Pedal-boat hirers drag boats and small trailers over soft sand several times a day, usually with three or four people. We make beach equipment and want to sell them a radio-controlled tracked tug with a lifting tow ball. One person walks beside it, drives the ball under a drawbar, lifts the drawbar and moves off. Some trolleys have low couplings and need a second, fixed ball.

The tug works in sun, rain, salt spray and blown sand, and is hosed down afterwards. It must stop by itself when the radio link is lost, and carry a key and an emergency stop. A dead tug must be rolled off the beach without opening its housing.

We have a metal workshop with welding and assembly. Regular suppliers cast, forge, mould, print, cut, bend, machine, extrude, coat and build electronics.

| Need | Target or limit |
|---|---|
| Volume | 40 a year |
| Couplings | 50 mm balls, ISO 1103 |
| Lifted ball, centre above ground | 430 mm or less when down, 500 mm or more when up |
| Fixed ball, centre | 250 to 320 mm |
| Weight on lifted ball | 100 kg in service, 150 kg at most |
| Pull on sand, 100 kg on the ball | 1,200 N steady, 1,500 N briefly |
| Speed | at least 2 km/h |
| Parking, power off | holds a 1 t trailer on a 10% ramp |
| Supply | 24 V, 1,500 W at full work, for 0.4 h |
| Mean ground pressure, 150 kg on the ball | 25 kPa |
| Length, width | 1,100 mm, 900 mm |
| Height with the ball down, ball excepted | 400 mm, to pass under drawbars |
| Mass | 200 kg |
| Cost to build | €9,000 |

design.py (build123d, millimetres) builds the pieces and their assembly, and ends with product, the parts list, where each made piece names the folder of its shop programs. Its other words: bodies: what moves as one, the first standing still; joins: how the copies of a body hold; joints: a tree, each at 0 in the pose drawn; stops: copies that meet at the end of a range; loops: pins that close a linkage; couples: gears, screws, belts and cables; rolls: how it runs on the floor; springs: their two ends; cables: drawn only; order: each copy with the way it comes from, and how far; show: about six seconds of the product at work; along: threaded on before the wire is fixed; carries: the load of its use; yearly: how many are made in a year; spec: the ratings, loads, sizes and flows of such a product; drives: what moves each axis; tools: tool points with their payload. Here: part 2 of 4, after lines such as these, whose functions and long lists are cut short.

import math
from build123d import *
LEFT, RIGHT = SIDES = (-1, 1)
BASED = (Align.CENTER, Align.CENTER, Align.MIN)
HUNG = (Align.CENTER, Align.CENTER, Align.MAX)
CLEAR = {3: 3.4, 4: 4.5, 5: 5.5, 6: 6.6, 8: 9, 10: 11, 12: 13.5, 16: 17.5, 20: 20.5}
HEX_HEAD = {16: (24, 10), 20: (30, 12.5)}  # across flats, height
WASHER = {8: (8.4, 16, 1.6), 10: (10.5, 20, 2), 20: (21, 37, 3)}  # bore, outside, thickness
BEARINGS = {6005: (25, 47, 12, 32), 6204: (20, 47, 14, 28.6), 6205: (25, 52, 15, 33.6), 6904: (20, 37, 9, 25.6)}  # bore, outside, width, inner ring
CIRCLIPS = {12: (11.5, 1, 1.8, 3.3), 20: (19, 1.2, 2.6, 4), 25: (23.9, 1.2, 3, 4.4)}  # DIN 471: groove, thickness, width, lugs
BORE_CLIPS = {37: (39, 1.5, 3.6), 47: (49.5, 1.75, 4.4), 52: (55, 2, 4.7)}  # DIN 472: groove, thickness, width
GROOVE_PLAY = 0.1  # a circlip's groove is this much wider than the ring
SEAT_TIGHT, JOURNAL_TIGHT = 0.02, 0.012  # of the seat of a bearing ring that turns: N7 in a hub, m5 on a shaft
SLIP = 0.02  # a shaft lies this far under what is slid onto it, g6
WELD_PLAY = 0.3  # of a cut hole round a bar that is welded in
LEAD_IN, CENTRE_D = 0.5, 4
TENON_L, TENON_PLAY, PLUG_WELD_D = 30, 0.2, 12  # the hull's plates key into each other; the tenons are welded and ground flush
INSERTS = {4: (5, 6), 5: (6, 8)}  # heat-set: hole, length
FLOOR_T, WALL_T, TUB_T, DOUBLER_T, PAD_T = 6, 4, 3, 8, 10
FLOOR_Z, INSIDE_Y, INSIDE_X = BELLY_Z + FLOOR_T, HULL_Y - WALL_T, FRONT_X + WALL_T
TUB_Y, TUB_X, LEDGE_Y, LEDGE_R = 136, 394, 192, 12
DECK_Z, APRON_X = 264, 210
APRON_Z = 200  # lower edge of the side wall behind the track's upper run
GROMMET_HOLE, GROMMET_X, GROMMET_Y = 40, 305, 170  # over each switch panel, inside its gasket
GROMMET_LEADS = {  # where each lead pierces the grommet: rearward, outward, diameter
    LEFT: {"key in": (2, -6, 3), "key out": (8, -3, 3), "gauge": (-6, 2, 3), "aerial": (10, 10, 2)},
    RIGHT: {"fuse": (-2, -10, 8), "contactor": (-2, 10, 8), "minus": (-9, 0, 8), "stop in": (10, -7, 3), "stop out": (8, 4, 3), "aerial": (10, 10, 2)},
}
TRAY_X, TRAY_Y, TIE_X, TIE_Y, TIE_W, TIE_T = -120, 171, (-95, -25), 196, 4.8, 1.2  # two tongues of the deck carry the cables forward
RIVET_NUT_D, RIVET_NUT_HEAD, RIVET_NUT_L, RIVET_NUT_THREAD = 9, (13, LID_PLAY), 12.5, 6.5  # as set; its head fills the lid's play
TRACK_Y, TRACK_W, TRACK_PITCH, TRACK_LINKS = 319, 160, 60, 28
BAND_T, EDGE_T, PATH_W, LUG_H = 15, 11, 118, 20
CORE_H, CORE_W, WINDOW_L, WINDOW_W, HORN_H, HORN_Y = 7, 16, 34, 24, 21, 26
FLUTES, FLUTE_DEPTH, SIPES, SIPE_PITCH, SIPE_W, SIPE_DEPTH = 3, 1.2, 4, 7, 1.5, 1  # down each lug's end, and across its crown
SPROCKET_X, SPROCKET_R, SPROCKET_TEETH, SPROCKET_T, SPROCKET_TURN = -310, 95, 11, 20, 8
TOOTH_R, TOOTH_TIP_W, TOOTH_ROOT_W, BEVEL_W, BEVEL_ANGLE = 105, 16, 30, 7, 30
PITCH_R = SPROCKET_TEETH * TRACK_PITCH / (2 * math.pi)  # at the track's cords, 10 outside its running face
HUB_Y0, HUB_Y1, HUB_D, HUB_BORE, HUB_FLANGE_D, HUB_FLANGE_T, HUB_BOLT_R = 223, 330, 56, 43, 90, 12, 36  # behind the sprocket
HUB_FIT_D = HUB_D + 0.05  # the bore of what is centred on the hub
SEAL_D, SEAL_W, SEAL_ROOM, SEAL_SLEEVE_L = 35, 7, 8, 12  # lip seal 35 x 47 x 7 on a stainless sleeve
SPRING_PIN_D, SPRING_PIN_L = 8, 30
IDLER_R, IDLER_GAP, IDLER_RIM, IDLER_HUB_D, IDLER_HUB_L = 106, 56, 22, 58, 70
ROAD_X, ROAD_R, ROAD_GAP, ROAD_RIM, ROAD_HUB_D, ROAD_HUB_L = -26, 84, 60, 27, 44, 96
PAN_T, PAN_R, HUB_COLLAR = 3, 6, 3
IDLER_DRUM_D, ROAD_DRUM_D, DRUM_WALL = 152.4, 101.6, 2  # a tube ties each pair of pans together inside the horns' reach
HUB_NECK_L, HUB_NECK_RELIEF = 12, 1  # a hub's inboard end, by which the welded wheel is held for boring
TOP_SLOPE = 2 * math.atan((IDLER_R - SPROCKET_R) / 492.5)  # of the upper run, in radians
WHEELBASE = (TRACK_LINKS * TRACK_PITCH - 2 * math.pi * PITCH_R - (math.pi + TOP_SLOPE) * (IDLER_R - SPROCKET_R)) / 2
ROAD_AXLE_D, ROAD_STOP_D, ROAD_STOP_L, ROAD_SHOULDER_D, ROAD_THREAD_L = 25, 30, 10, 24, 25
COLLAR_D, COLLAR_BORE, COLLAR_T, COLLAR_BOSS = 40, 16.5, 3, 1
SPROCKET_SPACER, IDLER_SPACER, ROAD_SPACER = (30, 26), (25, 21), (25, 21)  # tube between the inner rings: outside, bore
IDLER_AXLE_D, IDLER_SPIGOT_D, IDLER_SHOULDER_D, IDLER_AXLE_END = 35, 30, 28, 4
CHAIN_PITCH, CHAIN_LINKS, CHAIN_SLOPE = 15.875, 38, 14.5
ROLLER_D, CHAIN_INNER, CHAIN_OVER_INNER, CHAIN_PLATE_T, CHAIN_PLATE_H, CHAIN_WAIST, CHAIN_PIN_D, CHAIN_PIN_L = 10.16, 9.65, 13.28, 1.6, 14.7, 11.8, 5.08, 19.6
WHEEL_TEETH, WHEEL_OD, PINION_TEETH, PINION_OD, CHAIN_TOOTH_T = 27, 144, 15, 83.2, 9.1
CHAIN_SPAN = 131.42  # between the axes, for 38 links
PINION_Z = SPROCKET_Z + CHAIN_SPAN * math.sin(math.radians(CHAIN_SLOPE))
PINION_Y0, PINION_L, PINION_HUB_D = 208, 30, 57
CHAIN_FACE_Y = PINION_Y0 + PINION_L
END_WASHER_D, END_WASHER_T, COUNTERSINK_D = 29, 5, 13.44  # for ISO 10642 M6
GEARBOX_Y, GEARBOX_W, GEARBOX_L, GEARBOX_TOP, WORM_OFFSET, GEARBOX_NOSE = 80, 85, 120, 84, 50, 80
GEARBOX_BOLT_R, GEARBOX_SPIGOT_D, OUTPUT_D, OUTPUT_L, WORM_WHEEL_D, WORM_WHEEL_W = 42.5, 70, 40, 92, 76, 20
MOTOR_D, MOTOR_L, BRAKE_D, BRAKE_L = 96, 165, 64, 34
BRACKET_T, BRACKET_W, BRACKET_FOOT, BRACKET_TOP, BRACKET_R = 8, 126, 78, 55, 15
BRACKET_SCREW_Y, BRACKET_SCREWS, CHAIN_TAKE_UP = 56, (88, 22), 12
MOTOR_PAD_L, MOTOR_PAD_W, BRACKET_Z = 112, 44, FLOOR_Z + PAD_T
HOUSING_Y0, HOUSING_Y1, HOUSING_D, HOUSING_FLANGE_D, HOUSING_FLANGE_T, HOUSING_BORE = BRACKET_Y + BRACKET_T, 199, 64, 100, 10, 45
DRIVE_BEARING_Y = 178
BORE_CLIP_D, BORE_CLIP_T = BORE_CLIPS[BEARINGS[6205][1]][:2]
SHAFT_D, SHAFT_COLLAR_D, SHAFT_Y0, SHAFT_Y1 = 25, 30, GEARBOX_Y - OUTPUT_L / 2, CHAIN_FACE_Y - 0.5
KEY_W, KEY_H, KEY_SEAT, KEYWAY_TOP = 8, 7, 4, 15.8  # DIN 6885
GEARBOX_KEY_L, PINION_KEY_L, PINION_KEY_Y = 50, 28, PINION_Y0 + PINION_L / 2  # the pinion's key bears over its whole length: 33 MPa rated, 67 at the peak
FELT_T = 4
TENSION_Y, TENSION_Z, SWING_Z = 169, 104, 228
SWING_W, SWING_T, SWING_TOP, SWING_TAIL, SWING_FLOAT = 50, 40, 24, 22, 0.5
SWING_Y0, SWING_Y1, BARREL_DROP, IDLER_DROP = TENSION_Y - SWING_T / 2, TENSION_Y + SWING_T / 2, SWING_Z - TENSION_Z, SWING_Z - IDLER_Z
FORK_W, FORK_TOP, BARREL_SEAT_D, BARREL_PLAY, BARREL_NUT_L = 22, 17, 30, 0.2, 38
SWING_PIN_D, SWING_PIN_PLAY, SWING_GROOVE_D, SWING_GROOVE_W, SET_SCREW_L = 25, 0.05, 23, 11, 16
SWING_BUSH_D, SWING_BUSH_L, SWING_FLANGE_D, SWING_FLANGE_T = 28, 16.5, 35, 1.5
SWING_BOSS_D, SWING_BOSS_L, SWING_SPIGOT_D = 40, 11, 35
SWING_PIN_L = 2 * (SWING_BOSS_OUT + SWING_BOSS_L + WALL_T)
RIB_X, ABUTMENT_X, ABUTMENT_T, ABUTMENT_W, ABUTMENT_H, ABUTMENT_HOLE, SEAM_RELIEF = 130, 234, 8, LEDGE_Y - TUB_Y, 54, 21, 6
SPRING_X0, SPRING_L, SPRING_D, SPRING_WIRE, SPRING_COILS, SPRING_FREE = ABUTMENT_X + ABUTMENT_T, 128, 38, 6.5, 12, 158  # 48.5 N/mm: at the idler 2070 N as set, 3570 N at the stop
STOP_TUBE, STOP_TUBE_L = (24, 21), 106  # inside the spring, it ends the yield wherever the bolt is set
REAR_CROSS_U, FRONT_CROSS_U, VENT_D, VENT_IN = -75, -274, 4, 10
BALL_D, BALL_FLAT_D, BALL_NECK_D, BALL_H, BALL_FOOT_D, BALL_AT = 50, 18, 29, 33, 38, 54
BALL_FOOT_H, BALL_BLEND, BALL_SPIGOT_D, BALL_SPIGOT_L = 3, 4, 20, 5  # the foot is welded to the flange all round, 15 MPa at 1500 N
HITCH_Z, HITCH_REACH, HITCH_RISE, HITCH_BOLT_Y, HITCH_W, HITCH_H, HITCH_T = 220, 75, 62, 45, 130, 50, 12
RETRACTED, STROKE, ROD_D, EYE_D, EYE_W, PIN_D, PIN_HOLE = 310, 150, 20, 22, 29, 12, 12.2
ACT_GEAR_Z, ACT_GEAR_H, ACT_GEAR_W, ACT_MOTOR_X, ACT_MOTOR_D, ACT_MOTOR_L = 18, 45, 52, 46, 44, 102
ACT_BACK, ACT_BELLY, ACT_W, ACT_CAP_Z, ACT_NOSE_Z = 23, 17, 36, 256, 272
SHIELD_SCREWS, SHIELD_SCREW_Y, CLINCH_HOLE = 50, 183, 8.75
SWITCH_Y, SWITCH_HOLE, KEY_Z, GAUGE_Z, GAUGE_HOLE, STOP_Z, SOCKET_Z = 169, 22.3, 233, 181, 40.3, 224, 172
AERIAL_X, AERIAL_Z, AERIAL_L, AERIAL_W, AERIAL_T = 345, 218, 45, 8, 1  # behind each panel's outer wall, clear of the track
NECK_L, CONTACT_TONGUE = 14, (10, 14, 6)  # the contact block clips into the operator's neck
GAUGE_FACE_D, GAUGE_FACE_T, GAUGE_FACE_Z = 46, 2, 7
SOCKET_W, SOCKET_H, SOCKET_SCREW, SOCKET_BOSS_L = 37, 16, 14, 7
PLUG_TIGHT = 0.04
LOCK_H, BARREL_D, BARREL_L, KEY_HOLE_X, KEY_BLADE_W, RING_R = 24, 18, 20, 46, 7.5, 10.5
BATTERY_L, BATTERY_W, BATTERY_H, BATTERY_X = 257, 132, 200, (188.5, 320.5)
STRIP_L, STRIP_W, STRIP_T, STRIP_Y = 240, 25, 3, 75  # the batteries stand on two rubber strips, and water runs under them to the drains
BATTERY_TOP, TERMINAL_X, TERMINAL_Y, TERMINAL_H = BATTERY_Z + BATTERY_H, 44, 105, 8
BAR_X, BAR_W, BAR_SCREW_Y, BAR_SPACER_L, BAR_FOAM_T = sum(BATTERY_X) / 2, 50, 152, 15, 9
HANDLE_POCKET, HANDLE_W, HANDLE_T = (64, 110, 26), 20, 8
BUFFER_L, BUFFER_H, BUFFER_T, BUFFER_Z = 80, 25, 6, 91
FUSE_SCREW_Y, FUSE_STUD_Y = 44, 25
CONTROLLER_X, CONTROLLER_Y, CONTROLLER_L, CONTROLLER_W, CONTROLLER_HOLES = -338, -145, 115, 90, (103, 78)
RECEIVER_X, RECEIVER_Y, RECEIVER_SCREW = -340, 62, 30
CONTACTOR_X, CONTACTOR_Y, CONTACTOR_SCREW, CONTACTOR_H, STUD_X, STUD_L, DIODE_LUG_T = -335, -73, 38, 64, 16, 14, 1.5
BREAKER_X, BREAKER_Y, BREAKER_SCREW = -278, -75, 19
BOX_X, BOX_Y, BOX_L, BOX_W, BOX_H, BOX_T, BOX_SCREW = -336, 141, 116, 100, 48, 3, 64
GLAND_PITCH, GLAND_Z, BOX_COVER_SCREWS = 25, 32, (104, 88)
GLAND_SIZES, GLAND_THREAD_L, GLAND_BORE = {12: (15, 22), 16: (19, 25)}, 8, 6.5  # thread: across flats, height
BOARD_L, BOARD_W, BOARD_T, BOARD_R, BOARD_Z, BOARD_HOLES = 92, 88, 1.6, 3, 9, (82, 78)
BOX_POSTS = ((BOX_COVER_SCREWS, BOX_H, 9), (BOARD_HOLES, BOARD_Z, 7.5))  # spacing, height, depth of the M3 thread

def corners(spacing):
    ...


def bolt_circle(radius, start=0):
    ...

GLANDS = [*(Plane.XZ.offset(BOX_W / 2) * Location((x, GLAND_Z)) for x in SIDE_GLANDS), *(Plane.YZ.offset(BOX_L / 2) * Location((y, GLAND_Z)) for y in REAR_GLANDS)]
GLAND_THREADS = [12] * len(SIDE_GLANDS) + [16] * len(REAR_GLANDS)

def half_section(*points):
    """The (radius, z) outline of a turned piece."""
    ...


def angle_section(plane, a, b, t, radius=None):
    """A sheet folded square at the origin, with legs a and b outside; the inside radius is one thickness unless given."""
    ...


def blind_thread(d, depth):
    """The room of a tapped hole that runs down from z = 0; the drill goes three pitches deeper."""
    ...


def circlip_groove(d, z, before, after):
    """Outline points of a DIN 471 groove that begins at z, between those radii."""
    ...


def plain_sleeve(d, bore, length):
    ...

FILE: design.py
# ---------------------------------------------------------------- drive

def make_track_sprocket():
    root = SPROCKET_R - CORE_H
    foot = math.sqrt(root ** 2 - (TOOTH_ROOT_W / 2) ** 2)
    flat, rim, drop = TOOTH_R - BEVEL_W, TOOTH_R + 1, (BEVEL_W + 1) * math.tan(math.radians(BEVEL_ANGLE))
    bevels = half_section((0, 0), (flat, 0), (rim, drop), (rim, SPROCKET_T - drop), (flat, SPROCKET_T), (0, SPROCKET_T))  # they lead the teeth in between the horns
    with BuildPart() as sprocket:
        with BuildSketch() as face:
            Circle(root)
            with PolarLocations(0, SPROCKET_TEETH):
                Polygon((foot, -TOOTH_ROOT_W / 2), (TOOTH_R, -TOOTH_TIP_W / 2), (TOOTH_R, TOOTH_TIP_W / 2), (foot, TOOTH_ROOT_W / 2), align=None)
            fillet(face.vertices().filter_by(lambda v: math.hypot(v.X, v.Y) > root + 1), 4)
        extrude(amount=SPROCKET_T)
        revolve(bevels, Axis.Z, mode=Mode.INTERSECT)
        Hole(HUB_FIT_D / 2)
        with Locations(*bolt_circle(HUB_BOLT_R)):
            Hole(CLEAR[8] / 2)
        with Locations(*bolt_circle(HUB_BOLT_R, 45)):
            Hole(SPRING_PIN_D / 2)
    return sprocket.part


def make_sprocket_hub():
    c, r, flange, bore = LEAD_IN, HUB_D / 2, HUB_FLANGE_D / 2, HUB_BORE / 2
    seat, width = (BEARINGS[6005][1] - SEAT_TIGHT) / 2, BEARINGS[6005][2]
    y0, y1, inner, outer = HUB_Y0, HUB_Y1, CHAIN_FACE_Y, TRACK_Y - SPROCKET_T / 2
    section = half_section((seat + c, y0), (r - c, y0), (r, y0 + c), (r, inner), (flange - c, inner), (flange, inner + c), (flange, inner + HUB_FLANGE_T), (r, inner + HUB_FLANGE_T),
                           (r, outer - HUB_FLANGE_T), (flange, outer - HUB_FLANGE_T), (flange, outer - c), (flange - c, outer), (r, outer), (r, y1 - c), (r - c, y1),
                           (seat + c, y1), (seat, y1 - c), (seat, y1 - width), (bore, y1 - width), (bore, y0 + SEAL_ROOM + width), (seat, y0 + SEAL_ROOM + width), (seat, y0 + c))
    with BuildPart() as hub:
        revolve(section, Axis.Z)
        with Locations(*[(x, y, outer) for x, y in bolt_circle(HUB_BOLT_R)]):
            Hole(8 / 2)
        with Locations(*[(x, y, outer) for x, y in bolt_circle(HUB_BOLT_R, 45)]):
            Hole(SPRING_PIN_D / 2, HUB_FLANGE_T)
    return hub.part


def make_sprocket_spacer():
    return plain_sleeve(*SPROCKET_SPACER, HUB_Y1 - HUB_Y0 - SEAL_ROOM - 2 * BEARINGS[6005][2])


def make_motor_bracket():
    """The origin lies under the gearbox's face; the foot points outward, along +y."""
    height = PINION_Z - BRACKET_Z
    section = angle_section(Plane.YZ, BRACKET_FOOT, height + BRACKET_TOP, BRACKET_T, BRACKET_R)
    with BuildPart() as bracket:
        extrude(section, amount=BRACKET_W / 2, both=True)
        fillet(bracket.edges().filter_by(Axis.Y).group_by(Axis.Z)[-1], BRACKET_TOP)
        with BuildSketch():
            with Locations(*[(x, BRACKET_SCREW_Y + y) for x, y in corners(BRACKET_SCREWS)]):
                SlotCenterToCenter(CHAIN_TAKE_UP, CLEAR[10])
        extrude(amount=BRACKET_T, mode=Mode.SUBTRACT)
        with Locations(Plane.XZ * Location((0, height))):
            Hole(GEARBOX_SPIGOT_D / 2)  # H7: it centres gearbox and housing on each other
            with Locations(*bolt_circle(GEARBOX_BOLT_R, 0)):
                Hole(CLEAR[8] / 2)
    return bracket.part


def make_shaft_housing():
    c, r, flange, spigot, bore = LEAD_IN, HOUSING_D / 2, HOUSING_FLANGE_D / 2, (GEARBOX_SPIGOT_D - SLIP) / 2, HOUSING_BORE / 2
    seat, width = BEARINGS[6205][1] / 2, BEARINGS[6205][2]
    y0, y1, clip = HOUSING_Y0, HOUSING_Y1, DRIVE_BEARING_Y + width
    section = half_section((bore, y0 - 3), (spigot - c, y0 - 3), (spigot, y0 - 3 + c), (spigot, y0), (flange - c, y0), (flange, y0 + c), (flange, y0 + HOUSING_FLANGE_T - c), (flange - c, y0 + HOUSING_FLANGE_T),
                           (r, y0 + HOUSING_FLANGE_T), (r, y1 - c), (r - c, y1), (seat + c, y1), (seat, y1 - c), (seat, clip + BORE_CLIP_T + GROOVE_PLAY), (BORE_CLIP_D / 2, clip + BORE_CLIP_T + GROOVE_PLAY),
                           (BORE_CLIP_D / 2, clip), (seat, clip), (seat, DRIVE_BEARING_Y), (bore, DRIVE_BEARING_Y))
    with BuildPart() as housing:
        revolve(section, Axis.Z)
        with Locations(*bolt_circle(GEARBOX_BOLT_R)):
            Hole(CLEAR[8] / 2)
    return housing.part


def make_drive_shaft():
    c, r, seat, collar, y0, y1 = LEAD_IN, (SHAFT_D - SLIP) / 2, (SHAFT_D + JOURNAL_TIGHT) / 2, SHAFT_COLLAR_D / 2, SHAFT_Y0, SHAFT_Y1
    shoulder = DRIVE_BEARING_Y + BEARINGS[6205][2]
    section = half_section((0, y0 + CENTRE_D / 2), (CENTRE_D / 2, y0), (r - 1, y0), (r, y0 + 1), *circlip_groove(SHAFT_D, DRIVE_BEARING_Y - CIRCLIPS[SHAFT_D][1] - GROOVE_PLAY, r, seat),
                           (seat, shoulder), (collar, shoulder), (collar, PINION_Y0 - c), (collar - c, PINION_Y0), (r, PINION_Y0), (r, y1 - c), (r - c, y1), (0, y1))
    thread = blind_thread(6, 14)
    with BuildPart() as shaft:
        revolve(section, Axis.Z)
        with BuildSketch(Plane.YZ.offset(SHAFT_D / 2 - KEY_SEAT)):
            for at, length in ((GEARBOX_Y, GEARBOX_KEY_L), (PINION_KEY_Y + 1, PINION_KEY_L + KEY_W + 2)):  # the second runs out at the shaft's end
                with Locations((0, at)):
                    SlotOverall(length, KEY_W, rotation=90)
        extrude(amount=collar, mode=Mode.SUBTRACT)
        with Locations((0, 0, y1)):
            add(thread, mode=Mode.SUBTRACT)
    return shaft.part


def make_end_washer():
    with BuildPart() as washer:
        Cylinder(END_WASHER_D / 2, END_WASHER_T, align=BASED)
        chamfer(washer.edges().group_by(Axis.Z)[-1], 1)
        with Locations((0, 0, END_WASHER_T)):
            CounterSinkHole(CLEAR[6] / 2, COUNTERSINK_D / 2, counter_sink_angle=90)
    return washer.part


def make_felt_ring():  # squeezed against the side wall
    return plain_sleeve(HOUSING_D, SHAFT_COLLAR_D + 0.4, FELT_T)


# ---------------------------------------------------------------- wheels and tensioner

def wheel_pan(radius, rim, hub_d):
    """A spun pan; its back lies on z = 0."""
    with BuildPart() as pan:
        with BuildSketch(Plane.XZ) as section:
            bore, inside = (hub_d + WELD_PLAY) / 2, radius - PAN_T
            Polygon((bore, 0), (radius, 0), (radius, rim), (inside, rim), (inside, PAN_T), (bore, PAN_T), align=None)
            fillet(section.vertices().sort_by_distance((inside, PAN_T, 0))[0], PAN_R)
            fillet(section.vertices().sort_by_distance((radius, 0, 0))[0], PAN_R + PAN_T)
        revolve(axis=Axis.Z)
    return pan.part


def make_idler_pan():
    return wheel_pan(IDLER_R, IDLER_RIM, IDLER_HUB_D)


def make_road_pan():
    return wheel_pan(ROAD_R, ROAD_RIM, ROAD_HUB_D)


def wheel_hub(d, length, gap, bearing):
    """A collar in the middle spaces the two pans. One straight bore takes both bearings, each against a circlip; the neck, at -z, is wider inside."""
    c, r, end, neck = LEAD_IN, d / 2, length / 2, -length / 2 - HUB_NECK_L
    _, outside, width, _ = BEARINGS[bearing]
    seat, relief, (groove_d, t, _) = (outside - SEAT_TIGHT) / 2, (outside + HUB_NECK_RELIEF) / 2, BORE_CLIPS[outside]
    groove = [(seat, end - width + GROOVE_PLAY), (groove_d / 2, end - width + GROOVE_PLAY), (groove_d / 2, end - width - t), (seat, end - width - t)]
    section = half_section((r + HUB_COLLAR, gap / 2), (r, gap / 2), (r, end - c), (r - c, end), (seat + c, end), (seat, end - c), *groove, *[(x, -z) for x, z in groove[::-1]],
                           (seat, -end), (relief, -end - 1), (relief, neck + c), (relief + c, neck), (r - c, neck), (r, neck + c), (r, -gap / 2), (r + HUB_COLLAR, -gap / 2))
    with BuildPart() as hub:
        revolve(section, Axis.Z)
    return hub.part


def make_idler_hub():
    return wheel_hub(IDLER_HUB_D, IDLER_HUB_L, IDLER_GAP, 6204)


def make_road_hub():
    return wheel_hub(ROAD_HUB_D, ROAD_HUB_L, ROAD_GAP, 6904)


def wheel_drum(d, gap):
    """Welded to the backs of both pans, it makes one box of them: a horn's side thrust of 480 N gives a stress range under 100 MPa at the welds."""
    with BuildPart() as drum:
        Cylinder(d / 2, gap)
        Hole(d / 2 - DRUM_WALL)
        with Locations(Plane.YZ.offset(d / 2)):
            Hole(VENT_D / 2, 2 * DRUM_WALL)  # vents the box while it is welded, and is stopped with sealant after coating
    return drum.part


def make_idler_drum():
    return wheel_drum(IDLER_DRUM_D, IDLER_GAP)


def make_road_drum():
    return wheel_drum(ROAD_DRUM_D, ROAD_GAP)


def make_idler_spacer():
    return plain_sleeve(*IDLER_SPACER, IDLER_HUB_L - 2 * BEARINGS[6204][2])


def make_road_spacer():
    return plain_sleeve(*ROAD_SPACER, ROAD_HUB_L - 2 * BEARINGS[6904][2])


def make_road_collar():
    """Bears on the inner ring and shields the bearing from sand."""
    with BuildPart() as collar:
        Cylinder(ROAD_SHOULDER_D / 2, COLLAR_BOSS, align=BASED)
        with Locations((0, 0, COLLAR_BOSS)):
            Cylinder(COLLAR_D / 2, COLLAR_T, align=BASED)
        Hole(COLLAR_BORE / 2)
    return collar.part


def make_idler_axle():
    c, r, d = LEAD_IN, IDLER_AXLE_D / 2, BEARINGS[6204][0]
    y0, y1 = TRACK_Y - IDLER_HUB_L / 2, TRACK_Y + IDLER_HUB_L / 2
    start, end, seat, spigot, step = SWING_Y0 + 3, y1 + IDLER_AXLE_END, (d - SLIP) / 2, (IDLER_SPIGOT_D - 0.1) / 2, IDLER_SHOULDER_D / 2  # a plug weld fills the bore behind the spigot
    section = half_section((0, start), (spigot - 1, start), (spigot, start + 1), (spigot, SWING_Y1), (r, SWING_Y1), (r, SWING_Y1 + 15), (step, y0 - 5), (step, y0 - c), (step - c, y0), (seat, y0),
                           *circlip_groove(d, y1, seat, seat), (seat, end - 1), (seat - 1, end), (CENTRE_D / 2, end), (0, end - CENTRE_D / 2))
    with BuildPart() as axle:
        revolve(section, Axis.Z)
    return axle.part


def make_swing_arm():
    """It hangs from its pin at the origin; x runs rearward, y up. The bolt passes through the fork at its foot."""
    with BuildPart() as arm:
        with Locations((0, SWING_TOP)):
            Box(SWING_W, SWING_TOP + BARREL_DROP + SWING_TAIL, SWING_T, align=(Align.CENTER, Align.MAX, Align.MIN))
        for drop, d in ((0, SWING_PIN_D), (IDLER_DROP, IDLER_SPIGOT_D), (BARREL_DROP, BARREL_SEAT_D)):
            with Locations((0, -drop)):
                Hole(d / 2)
        with BuildSketch(Plane.YZ):
            with Locations((-BARREL_DROP - SWING_TAIL, SWING_T / 2)):
                SlotOverall(2 * (SWING_TAIL + FORK_TOP), FORK_W)
        extrude(amount=SWING_W / 2, both=True, mode=Mode.SUBTRACT)
        with Locations(Plane.YZ.offset(SWING_W / 2) * Location((0, SWING_T / 2))):
            Hole(10 / 2, SWING_W / 2)
    return arm.part


def make_swing_pin():
    """z = 0 is its middle, where the set screw bears in a groove."""
    c, r, end, groove, half = 1, (SWING_PIN_D - SWING_PIN_PLAY) / 2, SWING_PIN_L / 2, SWING_GROOVE_D / 2, SWING_GROOVE_W / 2
    section = half_section((0, -end), (r - c, -end), (r, c - end), (r, -half), (groove, -half), (groove, half), (r, half), (r, end - c), (r - c, end), (0, end))
    thread = blind_thread(8, 12)
    with BuildPart() as pin:
        revolve(section, Axis.Z)
        with Locations((0, 0, end)):
            add(thread, mode=Mode.SUBTRACT)  # for drawing it out
    return pin.part


def make_swing_boss():
    """z = 0 faces the arm."""
    c, r, spigot, bore, end = LEAD_IN, SWING_BOSS_D / 2, SWING_SPIGOT_D / 2, SWING_BUSH_D / 2, SWING_BOSS_L + WALL_T
    section = half_section((bore + c, 0), (r - c, 0), (r, c), (r, SWING_BOSS_L), (spigot, SWING_BOSS_L), (spigot, end - c), (spigot - c, end), (bore + c, end), (bore, end - c), (bore, c))
    with BuildPart() as boss:
        revolve(section, Axis.Z)
    return boss.part


def make_barrel_nut():
    with BuildPart() as nut:
        Cylinder((BARREL_SEAT_D - BARREL_PLAY) / 2, BARREL_NUT_L)
        chamfer(nut.edges().filter_by(GeomType.CIRCLE), 1)
        with Locations(Plane.YZ):
            Hole(20 / 2)
    return nut.part


def make_stop_tube():
    return plain_sleeve(*STOP_TUBE, STOP_TUBE_L)


def make_apron_rib():
    """Ties the side wall's apron to the deck and the tub, ahead of the swing arm."""
    width, height = INSIDE_Y - TUB_Y, DECK_Z - APRON_Z
    with BuildPart() as rib:
        with BuildSketch() as face:
            Rectangle(width, height, align=Align.MIN)
            chamfer(face.vertices().group_by(Axis.Y)[-1], SEAM_RELIEF)
            with Locations((width, SWING_Z - APRON_Z)):
                Rectangle(2 * WALL_T, TENON_L)
        extrude(amount=WALL_T)
    return rib.part


def make_abutment():
    """Seats the spring; the bolt passes it with room to rock."""
    with BuildPart() as abutment:
        with BuildSketch() as face:
            Rectangle(ABUTMENT_W, ABUTMENT_H, align=Align.MIN)
            chamfer(face.vertices().sort_by_distance((0, 0, 0))[0], SEAM_RELIEF)
            fillet(face.vertices().sort_by_distance((ABUTMENT_W, ABUTMENT_H, 0))[0], 15)
            with Locations((ABUTMENT_W / 2, 0)):
                Rectangle(TENON_L, 2 * FLOOR_T)
        extrude(amount=ABUTMENT_T)
        with Locations((TENSION_Y - TUB_Y, TENSION_Z - FLOOR_Z)):
            Hole(ABUTMENT_HOLE / 2)
    return abutment.part


def make_tension_spring():
    return plain_sleeve(SPRING_D, SPRING_D - 2 * SPRING_WIRE, SPRING_L)


def make_relay_board():
    with BuildPart() as board:
        with BuildSketch():
            RectangleRounded(BOARD_L, BOARD_W, BOARD_R)
        extrude(amount=BOARD_T)
        with Locations(*corners(BOARD_HOLES)):
            Hole(3.2 / 2)
    return board.part


# ---------------------------------------------------------------- bought: track and chain

def track_frame(s):
    """A frame on the track's inner face, s along the pitch line from under the sprocket, rearward: x along it, z outward."""
    lead, wrap = IDLER_R + PITCH_R - SPROCKET_R, math.pi + TOP_SLOPE
    s %= TRACK_LINKS * TRACK_PITCH
    if s < WHEELBASE:
        x, z, r, turn = s, 0, SPROCKET_R, 0
    elif (s := s - WHEELBASE) < lead * wrap:
        x, z, r, turn = WHEELBASE, IDLER_R - SPROCKET_R, IDLER_R, s / lead
    elif (s := s - lead * wrap) < WHEELBASE:
        x, z, r, turn = (WHEELBASE - s) * math.cos(TOP_SLOPE), (WHEELBASE - s) * math.sin(TOP_SLOPE), SPROCKET_R, wrap
    else:
        x, z, r, turn = 0, 0, SPROCKET_R, wrap + (s - WHEELBASE) / PITCH_R
    out = Vector(math.sin(turn), 0, -math.cos(turn))
    return Location(Plane(Vector(x, 0, z) + out * r, x_dir=(math.cos(turn), 0, math.sin(turn)), z_dir=out))


def track_outline(out):
    """The loop round sprocket and idler, out beyond the inner face."""
    r1, r2, rise = SPROCKET_R + out, IDLER_R + out, IDLER_R - SPROCKET_R
    nx, nz = -math.sin(TOP_SLOPE), math.cos(TOP_SLOPE)
    with BuildSketch(Plane.XZ, mode=Mode.PRIVATE) as loop:
        with BuildLine():
            Line((0, -r1), (WHEELBASE, -r1))
            ThreePointArc((WHEELBASE, -r1), (WHEELBASE + r2, rise), (WHEELBASE + r2 * nx, rise + r2 * nz))
            Line((WHEELBASE + r2 * nx, rise + r2 * nz), (r1 * nx, r1 * nz))
            ThreePointArc((r1 * nx, r1 * nz), (-r1, 0), (0, -r1))
        make_face()
    return loop.sketch


def track_lug(side):
    depths = [0, 0, *[FLUTE_DEPTH, 0] * FLUTES, 0]  # across its outer end
    with BuildPart(mode=Mode.PRIVATE) as lug:
        for z, edge, outer, inner in ((BAND_T - 2, TRACK_W / 2 - 0.5, 30, 33), (BAND_T + 6, 72, 17, 24), (BAND_T + LUG_H, 57, 10, 18)):
            with BuildSketch(Plane.XY.offset(z)):
                fluted = [(outer * (0.5 - k / (len(depths) - 1)), side * (edge - depth)) for k, depth in enumerate(depths)]
                points = [(-inner / 2, side * (WINDOW_W / 2 + 1)), (inner / 2, side * (WINDOW_W / 2 + 1)), *fluted]
                Polygon(*points[::side], align=None)
        loft(ruled=True)
        with Locations((0, side * TRACK_W / 5, BAND_T + LUG_H)):
            with GridLocations(0, SIPE_PITCH, 1, SIPES):
                Box(TRACK_PITCH, SIPE_W, SIPE_DEPTH, align=HUNG, mode=Mode.SUBTRACT)
    return lug.part


def track_core():
    """The steel core bar that the sprocket drives, with its two guide horns."""
    with BuildPart(mode=Mode.PRIVATE) as core:
        with BuildSketch(Plane.XZ):
            Polygon((-CORE_W / 2, -CORE_H), (CORE_W / 2, -CORE_H), (CORE_W / 2 + 4, 1), (-CORE_W / 2 - 4, 1), align=None)
        extrude(amount=WINDOW_W / 2 + 2, both=True)
        for side in SIDES:
            for z, length, inner, outer in ((1, 25, WINDOW_W / 2 + 0.5, HORN_Y), (-HORN_H, 10, WINDOW_W / 2 + 3, HORN_Y - 3)):
                with BuildSketch(Plane.XY.offset(z)):
                    with Locations((0, side * (inner + outer) / 2)):
                        Rectangle(length, outer - inner)
            loft(ruled=True)
    return core.part


def make_track():
    """The origin lies on the sprocket's axis. The lugs of the two halves are staggered."""
    first = PITCH_R * math.radians(90 + SPROCKET_TURN) - TRACK_PITCH / 2
    cores = [track_frame(first + k * TRACK_PITCH) for k in range(TRACK_LINKS)]
    windows = [track_frame(first + (k + 0.5) * TRACK_PITCH) for k in range(TRACK_LINKS)]
    outside, edge, inside = track_outline(BAND_T), track_outline(BAND_T - EDGE_T), track_outline(0)
    core, left_lug, right_lug = track_core(), track_lug(RIGHT), track_lug(LEFT)
    with BuildPart() as track:
        extrude(outside - edge, amount=TRACK_W / 2, both=True)
        extrude(edge - inside, amount=PATH_W / 2, both=True)
        with Locations(*windows):
            Box(WINDOW_L, WINDOW_W, 3 * BAND_T, mode=Mode.SUBTRACT)
            add(right_lug)
        with Locations(*cores):
            add(core)
            add(left_lug)
    return track.part


def chain_radius(teeth):
    return CHAIN_PITCH / 2 / math.sin(math.pi / teeth)


def chain_pins():
    """The pins, clockwise, with the chain wheel at the origin and the pinion on +x; the first one on the pinion is given too."""
    r1, r2 = chain_radius(WHEEL_TEETH), chain_radius(PINION_TEETH)
    lean = math.asin((r1 - r2) / CHAIN_SPAN)
    run, wrap, top = CHAIN_SPAN * math.cos(lean) / CHAIN_PITCH, PINION_TEETH * (0.5 - lean / math.pi), 90 - math.degrees(lean)
    first = (top - SPROCKET_TURN + CHAIN_SLOPE) * WHEEL_TEETH / 360 % 1
    polar = lambda r, degrees: Vector(r, 0).rotate(Axis.Z, degrees)
    pins = []
    for s in (first + k for k in range(CHAIN_LINKS)):
        if s < run:
            pins.append(polar(r1, top) + polar(s * CHAIN_PITCH, top - 90))
        elif s < run + wrap:
            pins.append(Vector(CHAIN_SPAN, 0) + polar(r2, top - (s - run) * 360 / PINION_TEETH))
        elif s < 2 * run + wrap:
            pins.append(Vector(CHAIN_SPAN, 0) + polar(r2, -top) + polar((s - run - wrap) * CHAIN_PITCH, -top - 90))
        else:
            pins.append(polar(r1, -top - (s - 2 * run - wrap) * 360 / WHEEL_TEETH))
    return pins, top - (first - run) % 1 * 360 / PINION_TEETH

def make_chain():
    pins = chain_pins()[0]
    links = [Location((p + q) / 2, (0, 0, math.degrees(math.atan2(q.Y - p.Y, q.X - p.X)))) for p, q in zip(pins, pins[1:] + pins[:1])]
    with BuildSketch() as plate:
        SlotCenterToCenter(CHAIN_PITCH, CHAIN_PLATE_H)
        with GridLocations(0, CHAIN_WAIST + CHAIN_PITCH, 1, 2):
            Circle(CHAIN_PITCH / 2, mode=Mode.SUBTRACT)
    with BuildPart() as chain:
        with Locations(*pins):
            Cylinder(ROLLER_D / 2, CHAIN_INNER)
            Cylinder(CHAIN_PIN_D / 2, CHAIN_PIN_L)
        for places, z, t in ((links[::2], CHAIN_INNER / 2, (CHAIN_OVER_INNER - CHAIN_INNER) / 2), (links[1::2], CHAIN_OVER_INNER / 2 + 0.1, CHAIN_PLATE_T)):
            with BuildSketch(Plane.XY.offset(z), Plane.XY.offset(-z - t)):
                with Locations(*places):
                    add(plate.sketch)
            extrude(amount=t)
    return chain.part


def chain_teeth(teeth, od):
    """ISO 606 teeth, with a gap on +x."""
    seat, flank, p, r = 0.505 * ROLLER_D, 0.12 * ROLLER_D * (teeth + 2), chain_radius(teeth), od / 2 + 0.3
    half = math.radians(70 - 45 / teeth)
    end = (p - seat * math.cos(half), seat * math.sin(half))
    fx, fy = p - (seat + flank) * math.cos(half), (seat + flank) * math.sin(half)
    far = math.hypot(fx, fy)
    turn = math.atan2(fy, fx) - math.acos((far ** 2 + r ** 2 - flank ** 2) / (2 * far * r))
    tip = (r * math.cos(turn), r * math.sin(turn))
    low = lambda point: (point[0], -point[1])
    with BuildSketch(mode=Mode.PRIVATE) as gap:
        with BuildLine():
            ThreePointArc(end, (p - seat, 0), low(end))
            RadiusArc(low(end), low(tip), flank)
            Polyline(low(tip), (r + 1, -tip[1]), (r + 1, tip[1]), tip)
            RadiusArc(tip, end, flank)
        make_face()
    with BuildSketch(mode=Mode.PRIVATE) as wheel:
        Circle(od / 2)
        with PolarLocations(0, teeth):
            add(gap.sketch, mode=Mode.SUBTRACT)
    return wheel.sketch


def make_chain_wheel():
    teeth = chain_teeth(WHEEL_TEETH, WHEEL_OD)
    with BuildPart() as wheel:
        extrude(teeth, amount=CHAIN_TOOTH_T / 2, both=True)
        Hole(HUB_FIT_D / 2)
        with Locations(*bolt_circle(HUB_BOLT_R)):
            Hole(8.4 / 2)
    return wheel.part


def make_pinion():
    """The teeth are centred on z = 0 and narrow toward their tips; the hub points along +z."""
    teeth, half, tip, hub = chain_teeth(PINION_TEETH, PINION_OD), CHAIN_TOOTH_T / 2, PINION_OD / 2, PINION_HUB_D / 2
    root, narrow = tip - CHAIN_PITCH / 2, half - 0.13 * CHAIN_PITCH
    section = half_section((0, -half), (root, -half), (tip + 0.01, -narrow), (tip + 0.01, narrow), (root, half), (0, half))
    with BuildPart() as pinion:
        extrude(teeth, amount=half, both=True)
        revolve(section, Axis.Z, mode=Mode.INTERSECT)
        Cylinder(hub, PINION_L - half, align=BASED)
        Hole(SHAFT_D / 2)
        Box(KEYWAY_TOP, KEY_W, 2 * PINION_L, align=(Align.MIN, Align.CENTER, Align.CENTER), mode=Mode.SUBTRACT)
        with Locations(Plane.YZ.offset(hub) * Location((0, PINION_L / 2)), Plane.ZX.offset(hub) * Location((PINION_L / 2, 0))):
            Hole(6 / 2, hub)  # for set screws, which the end washer makes needless
    return pinion.part


# ---------------------------------------------------------------- bought: gearmotor, actuator and balls

def make_gearbox():
    """The output's axis is y; the worm lies above it and the motor toward +x."""
    half = GEARBOX_L / 2
    with BuildPart() as case:
        with BuildSketch(Plane.XZ):
            with Locations((0, (GEARBOX_TOP - half) / 2)):
                RectangleRounded(GEARBOX_L, GEARBOX_TOP + half, 8)
        extrude(amount=GEARBOX_W / 2 - 6, both=True)
        with Locations(*[(0, s * GEARBOX_W / 2, GEARBOX_TOP - 20) for s in SIDES]):
            with GridLocations(18, 0, 6, 1):
                Box(12, 28, 26, mode=Mode.SUBTRACT)  # cooling ribs stand between these pockets
        with Locations(Plane.XZ):
            Cylinder(GEARBOX_BOLT_R + 8, GEARBOX_W)
            Cylinder((GEARBOX_SPIGOT_D - SLIP) / 2, GEARBOX_W + 5)
            Hole(OUTPUT_D / 2 + 0.05)
            Cylinder(WORM_WHEEL_D / 2 + 0.5, WORM_WHEEL_W + 0.1, mode=Mode.SUBTRACT)
        with Locations(Plane.YZ.offset(half) * Location((0, WORM_OFFSET))):
            Cylinder(30, GEARBOX_NOSE - half, align=BASED)
        with Locations(Plane.YZ.offset(GEARBOX_NOSE) * Location((0, WORM_OFFSET))):
            Cylinder(MOTOR_D / 2 + 2, 8, align=HUNG)
        for face in (Plane.XZ.offset(GEARBOX_W / 2), Plane.XZ.reverse().offset(GEARBOX_W / 2)):
            with Locations(*[face * Location(p) for p in bolt_circle(GEARBOX_BOLT_R)]):
                Hole(8 / 2, 16)
    return case.part


def make_gearbox_output():
    with BuildPart() as sleeve:
        Cylinder(OUTPUT_D / 2, OUTPUT_L)
        Cylinder(WORM_WHEEL_D / 2, WORM_WHEEL_W)
        Hole(SHAFT_D / 2)
        Box(KEYWAY_TOP, KEY_W, OUTPUT_L, align=(Align.MIN, Align.CENTER, Align.CENTER), mode=Mode.SUBTRACT)
    return sleeve.part


def make_motor():
    with BuildPart() as motor:
        Cylinder(MOTOR_D / 2 - 2, MOTOR_L, align=BASED)
        with Locations((0, 0, 0), (0, 0, MOTOR_L - 36)):
            Cylinder(MOTOR_D / 2, 14, align=BASED)  # end shields
        with Locations((0, MOTOR_D / 2, MOTOR_L - 12)):
            Box(36, 28, 20)  # terminal cover
    return motor.part


def make_brake():
    with BuildPart() as brake:
        Cylinder(BRAKE_D / 2, BRAKE_L, align=BASED)
        fillet(brake.edges().group_by(Axis.Z)[-1], 4)  # its sealed cap
    return brake.part


def make_actuator_housing():
    """The foot pin is the origin and lies along y; the rod points to +z, the motor lies at +x."""
    top = ACT_GEAR_Z + ACT_GEAR_H
    with BuildPart() as housing:
        with BuildSketch(Plane.XY.offset(ACT_GEAR_Z)):
            with Locations((ACT_MOTOR_X / 2, 0)):
                SlotCenterToCenter(ACT_MOTOR_X, ACT_GEAR_W)
        extrude(amount=ACT_GEAR_H)
        fillet(housing.edges().group_by(Axis.Z)[0] + housing.edges().group_by(Axis.Z)[-1], 2.5)
        with BuildSketch(Plane.XZ):
            Circle(13)
            Rectangle(26, ACT_GEAR_Z, align=(Align.CENTER, Align.MIN))
            Circle(PIN_HOLE / 2, mode=Mode.SUBTRACT)
        extrude(amount=EYE_W / 2, both=True)
        for z0, z1, proud in ((top, ACT_CAP_Z, 0), (ACT_CAP_Z, ACT_CAP_Z + 9, 1)):  # the tube, with the end switches along its back, and its cap
            with BuildSketch(Plane.XY.offset(z0)) as profile:
                with Locations(((ACT_BELLY - ACT_BACK) / 2, 0)):
                    Rectangle(ACT_BACK + ACT_BELLY + proud, ACT_W + 2 * proud)
                fillet(profile.vertices().group_by(Axis.X)[-1], 15)
                fillet(profile.vertices().group_by(Axis.X)[0], 5)
            extrude(amount=z1 - z0)
        with Locations((0, 0, ACT_NOSE_Z)):
            Cylinder(14.5, 10, align=HUNG)  # wiper
        with Locations(*[(5 - ACT_BACK, s * 12, ACT_CAP_Z + 9) for s in SIDES]):
            Cylinder(3.5, 3, align=BASED)  # the cap's screws
        with Locations((0, 0, top)):
            Cylinder(ROD_D / 2 + 0.1, RETRACTED, align=BASED, mode=Mode.SUBTRACT)
    return housing.part


def make_actuator_motor():
    with BuildPart() as motor:
        with Locations((ACT_MOTOR_X, 0, ACT_GEAR_Z + ACT_GEAR_H)):
            Cylinder(ACT_MOTOR_D / 2, ACT_MOTOR_L, align=BASED)
        fillet(motor.edges().group_by(Axis.Z)[-1], 3)
    return motor.part


def make_actuator_rod():
    """The eye's middle is the origin."""
    with BuildPart() as rod:
        Cylinder(ROD_D / 2, RETRACTED - ACT_GEAR_Z - ACT_GEAR_H, align=HUNG)
        with Locations(Plane.XZ):
            Cylinder(EYE_D / 2, EYE_W)
            Hole(PIN_HOLE / 2)
    return rod.part


def ball_head():
    """The 50 mm ball of ISO 1103 about the origin, with its flat top."""
    with BuildPart(mode=Mode.PRIVATE) as ball:
        Sphere(BALL_D / 2)
        split(bisect_by=Plane.XY.offset(math.sqrt(BALL_D ** 2 - BALL_FLAT_D ** 2) / 2), keep=Keep.BOTTOM)
    return ball.part


def make_tow_ball():
    head = ball_head()
    with BuildPart() as ball:
        Cylinder(BALL_SPIGOT_D / 2, BALL_SPIGOT_L, align=HUNG)
        chamfer(ball.edges().group_by(Axis.Z)[0], 2 * LEAD_IN)
        Cylinder(BALL_FOOT_D / 2, BALL_FOOT_H, align=BASED)
        Cylinder(BALL_NECK_D / 2, BALL_H, align=BASED)
        fillet(ball.edges().filter_by(GeomType.CIRCLE).group_by(Axis.Z)[-2].sort_by(SortBy.RADIUS)[0], BALL_BLEND)
        with Locations((0, 0, BALL_H)):
            add(head)
    return ball.part


def make_front_ball():
    """A swan neck on a two-bolt flange; the flange's back lies on x = 0."""
    head = ball_head()
    with BuildPart() as hitch:
        with BuildLine(Plane.XZ) as neck:
            FilletPolyline((-HITCH_T, 0), (-HITCH_REACH, 0), (-HITCH_REACH, HITCH_RISE), radius=34)
        with BuildSketch(Plane.YZ.offset(-HITCH_T)):
            Circle(BALL_NECK_D / 2)
        sweep(path=neck.line)
        with Locations((-HITCH_REACH, 0, HITCH_RISE)):
            add(head)
        with BuildSketch(Plane.YZ):
            RectangleRounded(HITCH_W, HITCH_H, 18)
            with GridLocations(2 * HITCH_BOLT_Y, 0, 2, 1):
                Circle(CLEAR[16] / 2, mode=Mode.SUBTRACT)
        extrude(amount=-HITCH_T)
    return hitch.part


# ---------------------------------------------------------------- bought: electrics (a panel's front is z = 0)

def make_switch_body(collar_d, collar_h, bore, depth, seat=0):
    with BuildPart() as body:
        with Locations((0, 0, seat)):
            Cylinder(collar_d / 2, collar_h, align=BASED)
            chamfer(body.edges().group_by(Axis.Z)[-1], 2)
            Cylinder(22 / 2, NECK_L + seat, align=HUNG)
        with Locations((0, 0, seat + collar_h)):
            Hole(bore / 2 + 0.1, depth)
        with Locations((0, 0, -NECK_L)):
            Box(*CONTACT_TONGUE, align=BASED, mode=Mode.SUBTRACT)
    return body.part


def make_switch_nut():
    with BuildPart() as nut:
        Cylinder(29 / 2, 6, align=HUNG)
        with PolarLocations(29 / 2, 12):
            Hole(1.4)
        Hole(22 / 2)
    return nut.part


def make_switch_contacts():
    with BuildPart() as block:
        with Locations((0, 0, -NECK_L)):
            Box(*CONTACT_TONGUE, align=BASED)
            Box(29, 29, 6, align=HUNG)
            Box(10, 38, 33, align=HUNG)
        with Locations((0, 14, -47), (0, -14, -47)):
            Cylinder(3, 3, align=BASED, mode=Mode.SUBTRACT)  # terminal screws
    return block.part


def make_stop_head():
    with BuildPart() as head:
        Cylinder(40 / 2, 17, align=BASED)
        fillet(head.edges().group_by(Axis.Z)[-1], 8)
        Cylinder(9, 10, align=HUNG)
    return head.part


def make_stop_disc():
    return plain_sleeve(60, SWITCH_HOLE, 1)


def make_key(blade):
    """The ring's hole is the origin and lies along y; the blade points down."""
    with BuildPart() as key:
        with BuildSketch(Plane.XZ):
            with Locations((0, -6)):
                RectangleRounded(25, 23, 6)
            Circle(3, mode=Mode.SUBTRACT)
        extrude(amount=2, both=True)
        if blade:
            with Locations((0, 0, -17.5)):
                Box(KEY_BLADE_W, 2, blade, align=HUNG)
    return key.part


def make_key_blade():
    with BuildPart() as blade:
        with BuildSketch(Plane.XZ):
            Polygon((-5, 0), (-5, -6), (-3.5, -6), (-3.5, -26), (0, -29), (3.5, -25), (2, -22), (3.5, -19), (2, -15), (3.5, -12), (3.5, -6), (5, -6), (5, 0), align=None)
        extrude(amount=1, both=True)
    return blade.part


def make_lock_barrel():
    with BuildPart() as barrel:
        Cylinder(BARREL_D / 2, BARREL_L, align=HUNG)
        Box(2, KEY_BLADE_W, BARREL_L, align=HUNG, mode=Mode.SUBTRACT)
    return barrel.part


def make_key_ring():
    with BuildPart() as ring:
        Torus(RING_R, 0.8)
    return ring.part


def make_key_tag():
    with BuildPart() as tag:
        with BuildSketch(Plane.XZ):
            with Locations((0, -24)):
                RectangleRounded(28, 64, 3)
            Circle(3.5, mode=Mode.SUBTRACT)
        extrude(amount=1.25, both=True)
    return tag.part


def make_gauge():
    with BuildPart() as gauge:
        Cylinder(52 / 2, 10, align=BASED)
        fillet(gauge.edges().group_by(Axis.Z)[-1], 3)
        Cylinder(40 / 2, 32, align=HUNG)
        with Locations((0, 0, 10)):
            Hole(44 / 2, 1)
        with Locations((0, 0, GAUGE_FACE_Z)):  # the bezel's lip holds the face
            Cylinder(GAUGE_FACE_D / 2, GAUGE_FACE_T, align=BASED, mode=Mode.SUBTRACT)
    return gauge.part


def make_gauge_face():
    with BuildPart() as face:
        Cylinder(GAUGE_FACE_D / 2, GAUGE_FACE_T, align=BASED)
    return face.part


def make_gauge_nut():
    return plain_sleeve(48, 40, 6)


def make_socket():
    with BuildPart() as socket:
        with BuildSketch():
            RectangleRounded(SOCKET_W + 9, 2 * SOCKET_SCREW + 11, 4)
        extrude(amount=3)
        with BuildSketch():
            RectangleRounded(SOCKET_W, SOCKET_H, 1.5)
        extrude(amount=-42)
        with Locations((0, 0, 3)):
            Box(SOCKET_W - 4, SOCKET_H - 4, 20, align=HUNG, mode=Mode.SUBTRACT)
        with GridLocations(0, 2 * SOCKET_SCREW, 1, 2):
            Hole(CLEAR[4] / 2)
    return socket.part


def make_link_plug():
    with BuildPart() as plug:
        Box(SOCKET_W - 4, SOCKET_H - 4 + PLUG_TIGHT, 18, align=HUNG)
        Box(SOCKET_W, SOCKET_H, 36, align=BASED)
        with BuildSketch(Plane.XZ) as handle:
            Polygon((-SOCKET_W / 2, 30), (SOCKET_W / 2, 30), (28, 50), (28, 85), (-28, 85), (-28, 50), align=None)
            fillet(handle.vertices().group_by(Axis.Y)[-1], 4)
            with Locations((0, 60)):
                RectangleRounded(42, 28, 8, mode=Mode.SUBTRACT)
        extrude(amount=6, both=True)
    return plug.part


def make_battery():
    with BuildPart() as battery:
        with BuildSketch():
            RectangleRounded(BATTERY_W, BATTERY_L, 6)
        extrude(amount=BATTERY_H)
        with Locations(*[(TERMINAL_X, s * TERMINAL_Y, BATTERY_H) for s in SIDES]):
            Cylinder(9, TERMINAL_H, align=BASED)
        with Locations((0, 0, BATTERY_H)):  # a handle lies flush across a pocket in its cover
            Box(*HANDLE_POCKET, align=HUNG, mode=Mode.SUBTRACT)
            Box(HANDLE_W, HANDLE_POCKET[1], HANDLE_T, align=HUNG)
    return battery.part


def make_fuse_holder():
    with BuildPart() as holder:
        Box(26, 2 * FUSE_SCREW_Y + 14, 6, align=BASED)
        Box(26, 2 * FUSE_STUD_Y + 20, 20, align=BASED)
        with GridLocations(0, 2 * FUSE_SCREW_Y, 1, 2):
            Hole(CLEAR[4] / 2)
    return holder.part


def make_controller():
    with BuildPart() as controller:
        Box(CONTROLLER_L, CONTROLLER_W, 4, align=BASED)
        with Locations((-10, 0, 0)):
            Box(70, CONTROLLER_W, 42, align=BASED)
        with Locations((-10, 0, 42)):
            with GridLocations(0, 9, 1, 9):
                Box(70, 5, 16, align=HUNG, mode=Mode.SUBTRACT)  # fins
        with Locations((38, 0, 0)):
            Box(26, 64, 24, align=BASED)  # terminals: left motor, supply, right motor
        with Locations(*corners(CONTROLLER_HOLES)):
            Hole(CLEAR[4] / 2)
    return controller.part


def lugged_unit(length, width, height, screw):
    with BuildPart() as unit:
        with BuildSketch():
            RectangleRounded(length, width, 4)
        extrude(amount=height)
        with BuildSketch():
            SlotCenterToCenter(2 * screw, 12)
        extrude(amount=4)
        with GridLocations(2 * screw, 0, 2, 1):
            Hole(CLEAR[4] / 2)
    return unit.part


def make_receiver():
    return lugged_unit(48, 32, 16, RECEIVER_SCREW)


def make_lift_breaker():
    return lugged_unit(26, 20, 18, BREAKER_SCREW)


def make_contactor():
    case = lugged_unit(62, 44, CONTACTOR_H, CONTACTOR_SCREW)
    with BuildPart() as contactor:
        add(case)
        with Locations(*[(s * STUD_X, 0, CONTACTOR_H) for s in SIDES]):
            Cylinder(8 / 2, STUD_L, align=BASED)
    return contactor.part


def make_bypass_diode():
    """Its two ring lugs lie on the contactor's studs, the anode on the controller's side."""
    with BuildPart() as diode:
        with BuildSketch():
            SlotCenterToCenter(2 * STUD_X, WASHER[8][1])
        extrude(amount=DIODE_LUG_T)
        with BuildSketch():
            RectangleRounded(12, 26, 2)
        extrude(amount=12)
        with GridLocations(2 * STUD_X, 0, 2, 1):
            Hole(WASHER[8][0] / 2)
    return diode.part


def make_box():
    case = lugged_unit(BOX_L, BOX_W, BOX_H, BOX_SCREW)
    with BuildPart() as box:
        add(case)
        with Locations((0, 0, BOX_T)):
            Box(BOX_L - 2 * BOX_T, BOX_W - 2 * BOX_T, BOX_H, align=BASED, mode=Mode.SUBTRACT)
        for spacing, height, depth in BOX_POSTS:
            with Locations(*[(x, y, height) for x, y in corners(spacing)]):
                Cylinder(4, height, align=HUNG)
                Hole(3 / 2, depth)
        for place, d in zip(GLANDS, GLAND_THREADS):
            with Locations(place):
                Hole(d / 2, BOX_T)
    return box.part


def make_box_cover():
    with BuildPart() as cover:
        with BuildSketch():
            RectangleRounded(BOX_L, BOX_W, 4)
        extrude(amount=BOX_T)
        with Locations(*corners(BOX_COVER_SCREWS)):
            Hole(CLEAR[3] / 2)
    return cover.part


def make_aerial():
    with BuildPart() as aerial:
        with BuildSketch():
            RectangleRounded(AERIAL_W, AERIAL_L, 1)
        extrude(amount=-AERIAL_T)
    return aerial.part


def make_gland(d, bore, holes):
    """holes: where its seal is pierced."""
    flats, height = GLAND_SIZES[d]
    nut = 0.56 * flats
    section = half_section((0, -GLAND_THREAD_L), (d / 2, -GLAND_THREAD_L), (d / 2, 5.5), (nut, 5.5), (nut, height - 6), (nut - 0.5, height - 4.5), (0.4 * flats, height), (0, height))
    with BuildPart() as gland:
        with BuildSketch():
            RegularPolygon(flats / 2, 6, major_radius=False)
        extrude(amount=3.5)
        revolve(section, Axis.Z)
        with Locations(*holes):
            Hole(bore / 2)
    return gland.part


def make_cable_tie():
    """A loop round the tray's edge and the cables on it; it stands on the tray's underside."""
    span = TIE_Y - TUB_T / 2 - TRAY_Y
    with BuildPart() as tie:
        with BuildSketch(Plane.YZ) as loop:
            with Locations((0, -TIE_T)):
                Rectangle(span + 2 * TIE_T, 11 + 2 * TIE_T, align=(Align.CENTER, Align.MIN))
            fillet(loop.vertices().group_by(Axis.Y)[0], TIE_T)
            fillet(loop.vertices().group_by(Axis.Y)[-1], 2 + TIE_T)
            with BuildSketch(mode=Mode.SUBTRACT) as room:
                Rectangle(span, 11, align=(Align.CENTER, Align.MIN))
                fillet(room.vertices().group_by(Axis.Y)[-1], 2)
        extrude(amount=TIE_W / 2, both=True)
    return tie.part


def make_battery_buffer():
    with BuildPart() as buffer:
        Box(BUFFER_L, BUFFER_H, BUFFER_T, align=HUNG)
    return buffer.part


def make_battery_strip():
    with BuildPart() as strip:
        Box(STRIP_L, STRIP_W, STRIP_T, align=BASED)
    return strip.part


def make_battery_pad():
    with BuildPart() as pad:
        Box(BAR_W, BATTERY_L - 10, BAR_FOAM_T, align=HUNG)
    return pad.part


def grommet(side):  # for a 3 mm wall
    """A closed membrane that seals on each lead pushed through it."""
    groove, lip = GROMMET_HOLE / 2, GROMMET_HOLE / 2 + 2.5
    section = half_section((0, 2), (lip, 2), (lip, 0), (groove, 0), (groove, -TUB_T), (lip, -TUB_T), (lip, -TUB_T - 2), (groove - 3, -TUB_T - 2), (groove - 3, -TUB_T), (0, -TUB_T))
    with BuildPart() as plate:
        revolve(section, Axis.Z)
        for dx, dy, d in GROMMET_LEADS[side].values():
            with Locations((dx, side * dy)):
                Hole(d / 2)
    return plate.part


def make_left_grommet():
    return grommet(LEFT)


def make_right_grommet():
    return grommet(RIGHT)


# ---------------------------------------------------------------- bought: fasteners, bearings and seals

def hexagon(flats, height):
    cone = half_section((0, 0), (flats / 2, 0), (flats * 0.58, flats * 0.05), (flats * 0.58, height - flats * 0.05), (flats / 2, height), (0, height))
    with BuildPart(mode=Mode.PRIVATE) as head:
        with BuildSketch():
            RegularPolygon(flats / 2, 6, major_radius=False)
        extrude(amount=height)
        revolve(cone, Axis.Z, mode=Mode.INTERSECT)
    return head.part


def make_hex_bolt(d, length):
    head = hexagon(*HEX_HEAD[d])
    with BuildPart() as bolt:
        Cylinder(d / 2, length, align=HUNG)
        chamfer(bolt.edges().group_by(Axis.Z)[0], 0.6)
        add(head)
    return bolt.part


def make_nut(d, flats, height, insert=0):
    body = hexagon(flats, height)
    with BuildPart() as nut:
        add(body)
        if insert:
            with Locations((0, 0, height)):
                Cone(0.47 * flats, 0.4 * flats, insert, align=BASED)
        Hole(d / 2)
    return nut.part


def make_socket_screw(d, length, head="cap"):
    """Cap (ISO 4762), button (ISO 7380) or countersunk (ISO 10642)."""
    r = {"cap": {3: 5.5, 4: 7, 5: 8.5, 6: 10, 8: 13, 10: 16}[d] / 2, "button": 0.875 * d, "countersunk": 1.12 * d}[head]
    top, outline = {"cap": (d, [(r, 0), (r, 0.9 * d), (r - 0.1 * d, d)]), "button": (0.55 * d, [(r, 0), (r, 0.08 * d), (0.72 * d, 0.33 * d), (0.4 * d, 0.55 * d)]), "countersunk": (0, [(r, 0)])}[head]
    section = half_section((0, -length), (0.4 * d, -length), (d / 2, 0.1 * d - length), (d / 2, d / 2 - r if head == "countersunk" else 0), *outline, (0, top))
    with BuildPart() as screw:
        revolve(section, Axis.Z)
        with BuildSketch(Plane.XY.offset(top)):
            RegularPolygon((0.39 if head == "cap" else 0.32) * d, 6, major_radius=False)
        extrude(amount=-0.4 * d, mode=Mode.SUBTRACT)
    return screw.part


def make_rivet_nut():
    with BuildPart() as nut:
        Cylinder(RIVET_NUT_HEAD[0] / 2, RIVET_NUT_HEAD[1], align=BASED)
        Cylinder(RIVET_NUT_D / 2, RIVET_NUT_L, align=HUNG)
        Hole(6 / 2)
        Hole(CLEAR[6] / 2, RIVET_NUT_L - RIVET_NUT_THREAD)  # the neck that folds
    return nut.part


def make_washer(d):
    bore, outside, t = WASHER[d]
    return plain_sleeve(outside, bore, t)


def make_insert(d):
    hole, length = INSERTS[d]
    with BuildPart() as insert:
        Cylinder(hole / 2, length, align=HUNG)
        Hole(d / 2)
    return insert.part


def make_set_screw():  # ISO 4026
    with BuildPart() as screw:
        Cylinder(10 / 2, SET_SCREW_L, align=HUNG)
        chamfer(screw.edges().group_by(Axis.Z)[0], 0.6)
        with BuildSketch():
            RegularPolygon(5 / 2, 6, major_radius=False)
        extrude(amount=-6, mode=Mode.SUBTRACT)
    return screw.part


def make_swing_bush():
    """The flange's underside is z = 0."""
    with BuildPart() as bush:
        with Locations((0, 0, SWING_FLANGE_T)):
            Cylinder(SWING_BUSH_D / 2, SWING_BUSH_L, align=HUNG)
        chamfer(bush.edges().filter_by(GeomType.CIRCLE).sort_by(Axis.Z)[0], 1.2, 1.2 * math.tan(math.radians(30)), reference=bush.faces().filter_by(GeomType.CYLINDER)[0])
        Cylinder(SWING_FLANGE_D / 2, SWING_FLANGE_T, align=BASED)
        Hole(SWING_PIN_D / 2)
        rims = bush.edges().filter_by(GeomType.CIRCLE).group_by(Axis.Z)[-1].sort_by(SortBy.RADIUS)
        chamfer(rims[0], 0.3 * SWING_FLANGE_T)
        fillet(rims[-1], 0.2 * SWING_FLANGE_T)
    return bush.part


def make_clinch_nut():
    with BuildPart() as nut:
        Cylinder(11 / 2, 4, align=BASED)
        Cylinder(CLINCH_HOLE / 2, 0.9, align=HUNG)
        Hole(6 / 2)
    return nut.part


def make_bearing_ring(number, outer):
    bore, outside, width, land = BEARINGS[number]
    with BuildPart() as ring:
        Cylinder((outside if outer else land) / 2, width, align=BASED)
        Hole((land + 0.1 if outer else bore) / 2)
        chamfer(ring.edges().filter_by(GeomType.CIRCLE).group_by(SortBy.RADIUS)[-1 if outer else 0], 0.3)
        if outer:  # the seals lie a little under the rings' faces
            with Locations((0, 0, 0), (0, 0, width)):
                Cylinder((outside - (land - bore) * 0.8) / 2, 0.8, mode=Mode.SUBTRACT)
    return ring.part


def make_circlip(d):
    groove, t, width, lug = CIRCLIPS[d]
    r = groove / 2
    with BuildPart() as ring:
        with BuildSketch():
            with Locations((0, 0.2 * width)):
                Circle(r + 0.8 * width)
            Rectangle(3 * lug, r + lug, align=(Align.CENTER, Align.MAX))
            Circle(r + lug, mode=Mode.INTERSECT)
            Circle(r, mode=Mode.SUBTRACT)
            Rectangle(lug, 2 * r, align=(Align.CENTER, Align.MAX), mode=Mode.SUBTRACT)
            with Locations(*[(s * lug, -math.sqrt((r + lug / 2) ** 2 - lug ** 2)) for s in SIDES]):
                Circle(0.22 * lug, mode=Mode.SUBTRACT)
        extrude(amount=t)
    return ring.part


def make_bore_circlip(bearing):  # DIN 472
    groove, t, width = BORE_CLIPS[BEARINGS[bearing][1]]
    with BuildPart() as ring:
        with BuildSketch():
            Circle(groove / 2)
            with Locations((0, -0.2 * width)):
                Circle(groove / 2 - 0.8 * width, mode=Mode.SUBTRACT)
            Rectangle(1.7 * width, groove, align=(Align.CENTER, Align.MAX), mode=Mode.SUBTRACT)
        extrude(amount=t)
    return ring.part


def make_lip_seal():
    r, out = SEAL_D / 2, BEARINGS[6005][1] / 2
    section = half_section((r + 1.5, 0), (out - 0.6, 0), (out, 0.7), (out, SEAL_W - 0.7), (out - 0.6, SEAL_W), (out - 2.2, SEAL_W), (out - 2.2, 2), (r + 2.2, 2), (r + 2.2, 6.5), (r + 1.6, 6.5), (r, 5), (r + 1.4, 2))
    with BuildPart() as seal:
        revolve(section, Axis.Z)
    return seal.part


def make_spring_pin():
    with BuildPart() as pin:
        Cylinder(SPRING_PIN_D / 2, SPRING_PIN_L, align=HUNG)
        chamfer(pin.edges().filter_by(GeomType.CIRCLE), 0.7)
        Hole(SPRING_PIN_D / 2 - 1.5)
        Box(1, SPRING_PIN_D, SPRING_PIN_L, align=(Align.CENTER, Align.MAX, Align.MAX), mode=Mode.SUBTRACT)
    return pin.part


def make_parallel_key(length, square=False):
    """It lies in a keyway on +x of a shaft about z."""
    with BuildPart() as key:
        with BuildSketch(Plane.YZ.offset(SHAFT_D / 2 - KEY_SEAT)):
            (Rectangle if square else SlotOverall)(length, KEY_W, rotation=90)
        extrude(amount=KEY_H)
    return key.part


# ---------------------------------------------------------------- places

def across(side, x, y, z, turn=0):
    """A frame whose z points outward on that side, y from the middle; turn lifts its x."""
    return Location(Plane((x, side * y, z), x_dir=(math.cos(math.radians(turn)), 0, math.sin(math.radians(turn))), z_dir=(0, side, 0)))


def upright(side, y, t, x=0, z=0):
    """For a plate drawn in side view, from y outward."""
    return Pos(x, side * (y + t / 2) + t / 2, z) * Location(Plane.XZ)


def rearward(x, y=0, z=0):
    return Pos(x, y, z) * Location(Plane.YZ)


def facing(side, x, y, z):
    """A frame whose y points outward on that side."""
    return Location((x, side * y, z), (0, 0, 90 - side * 90))
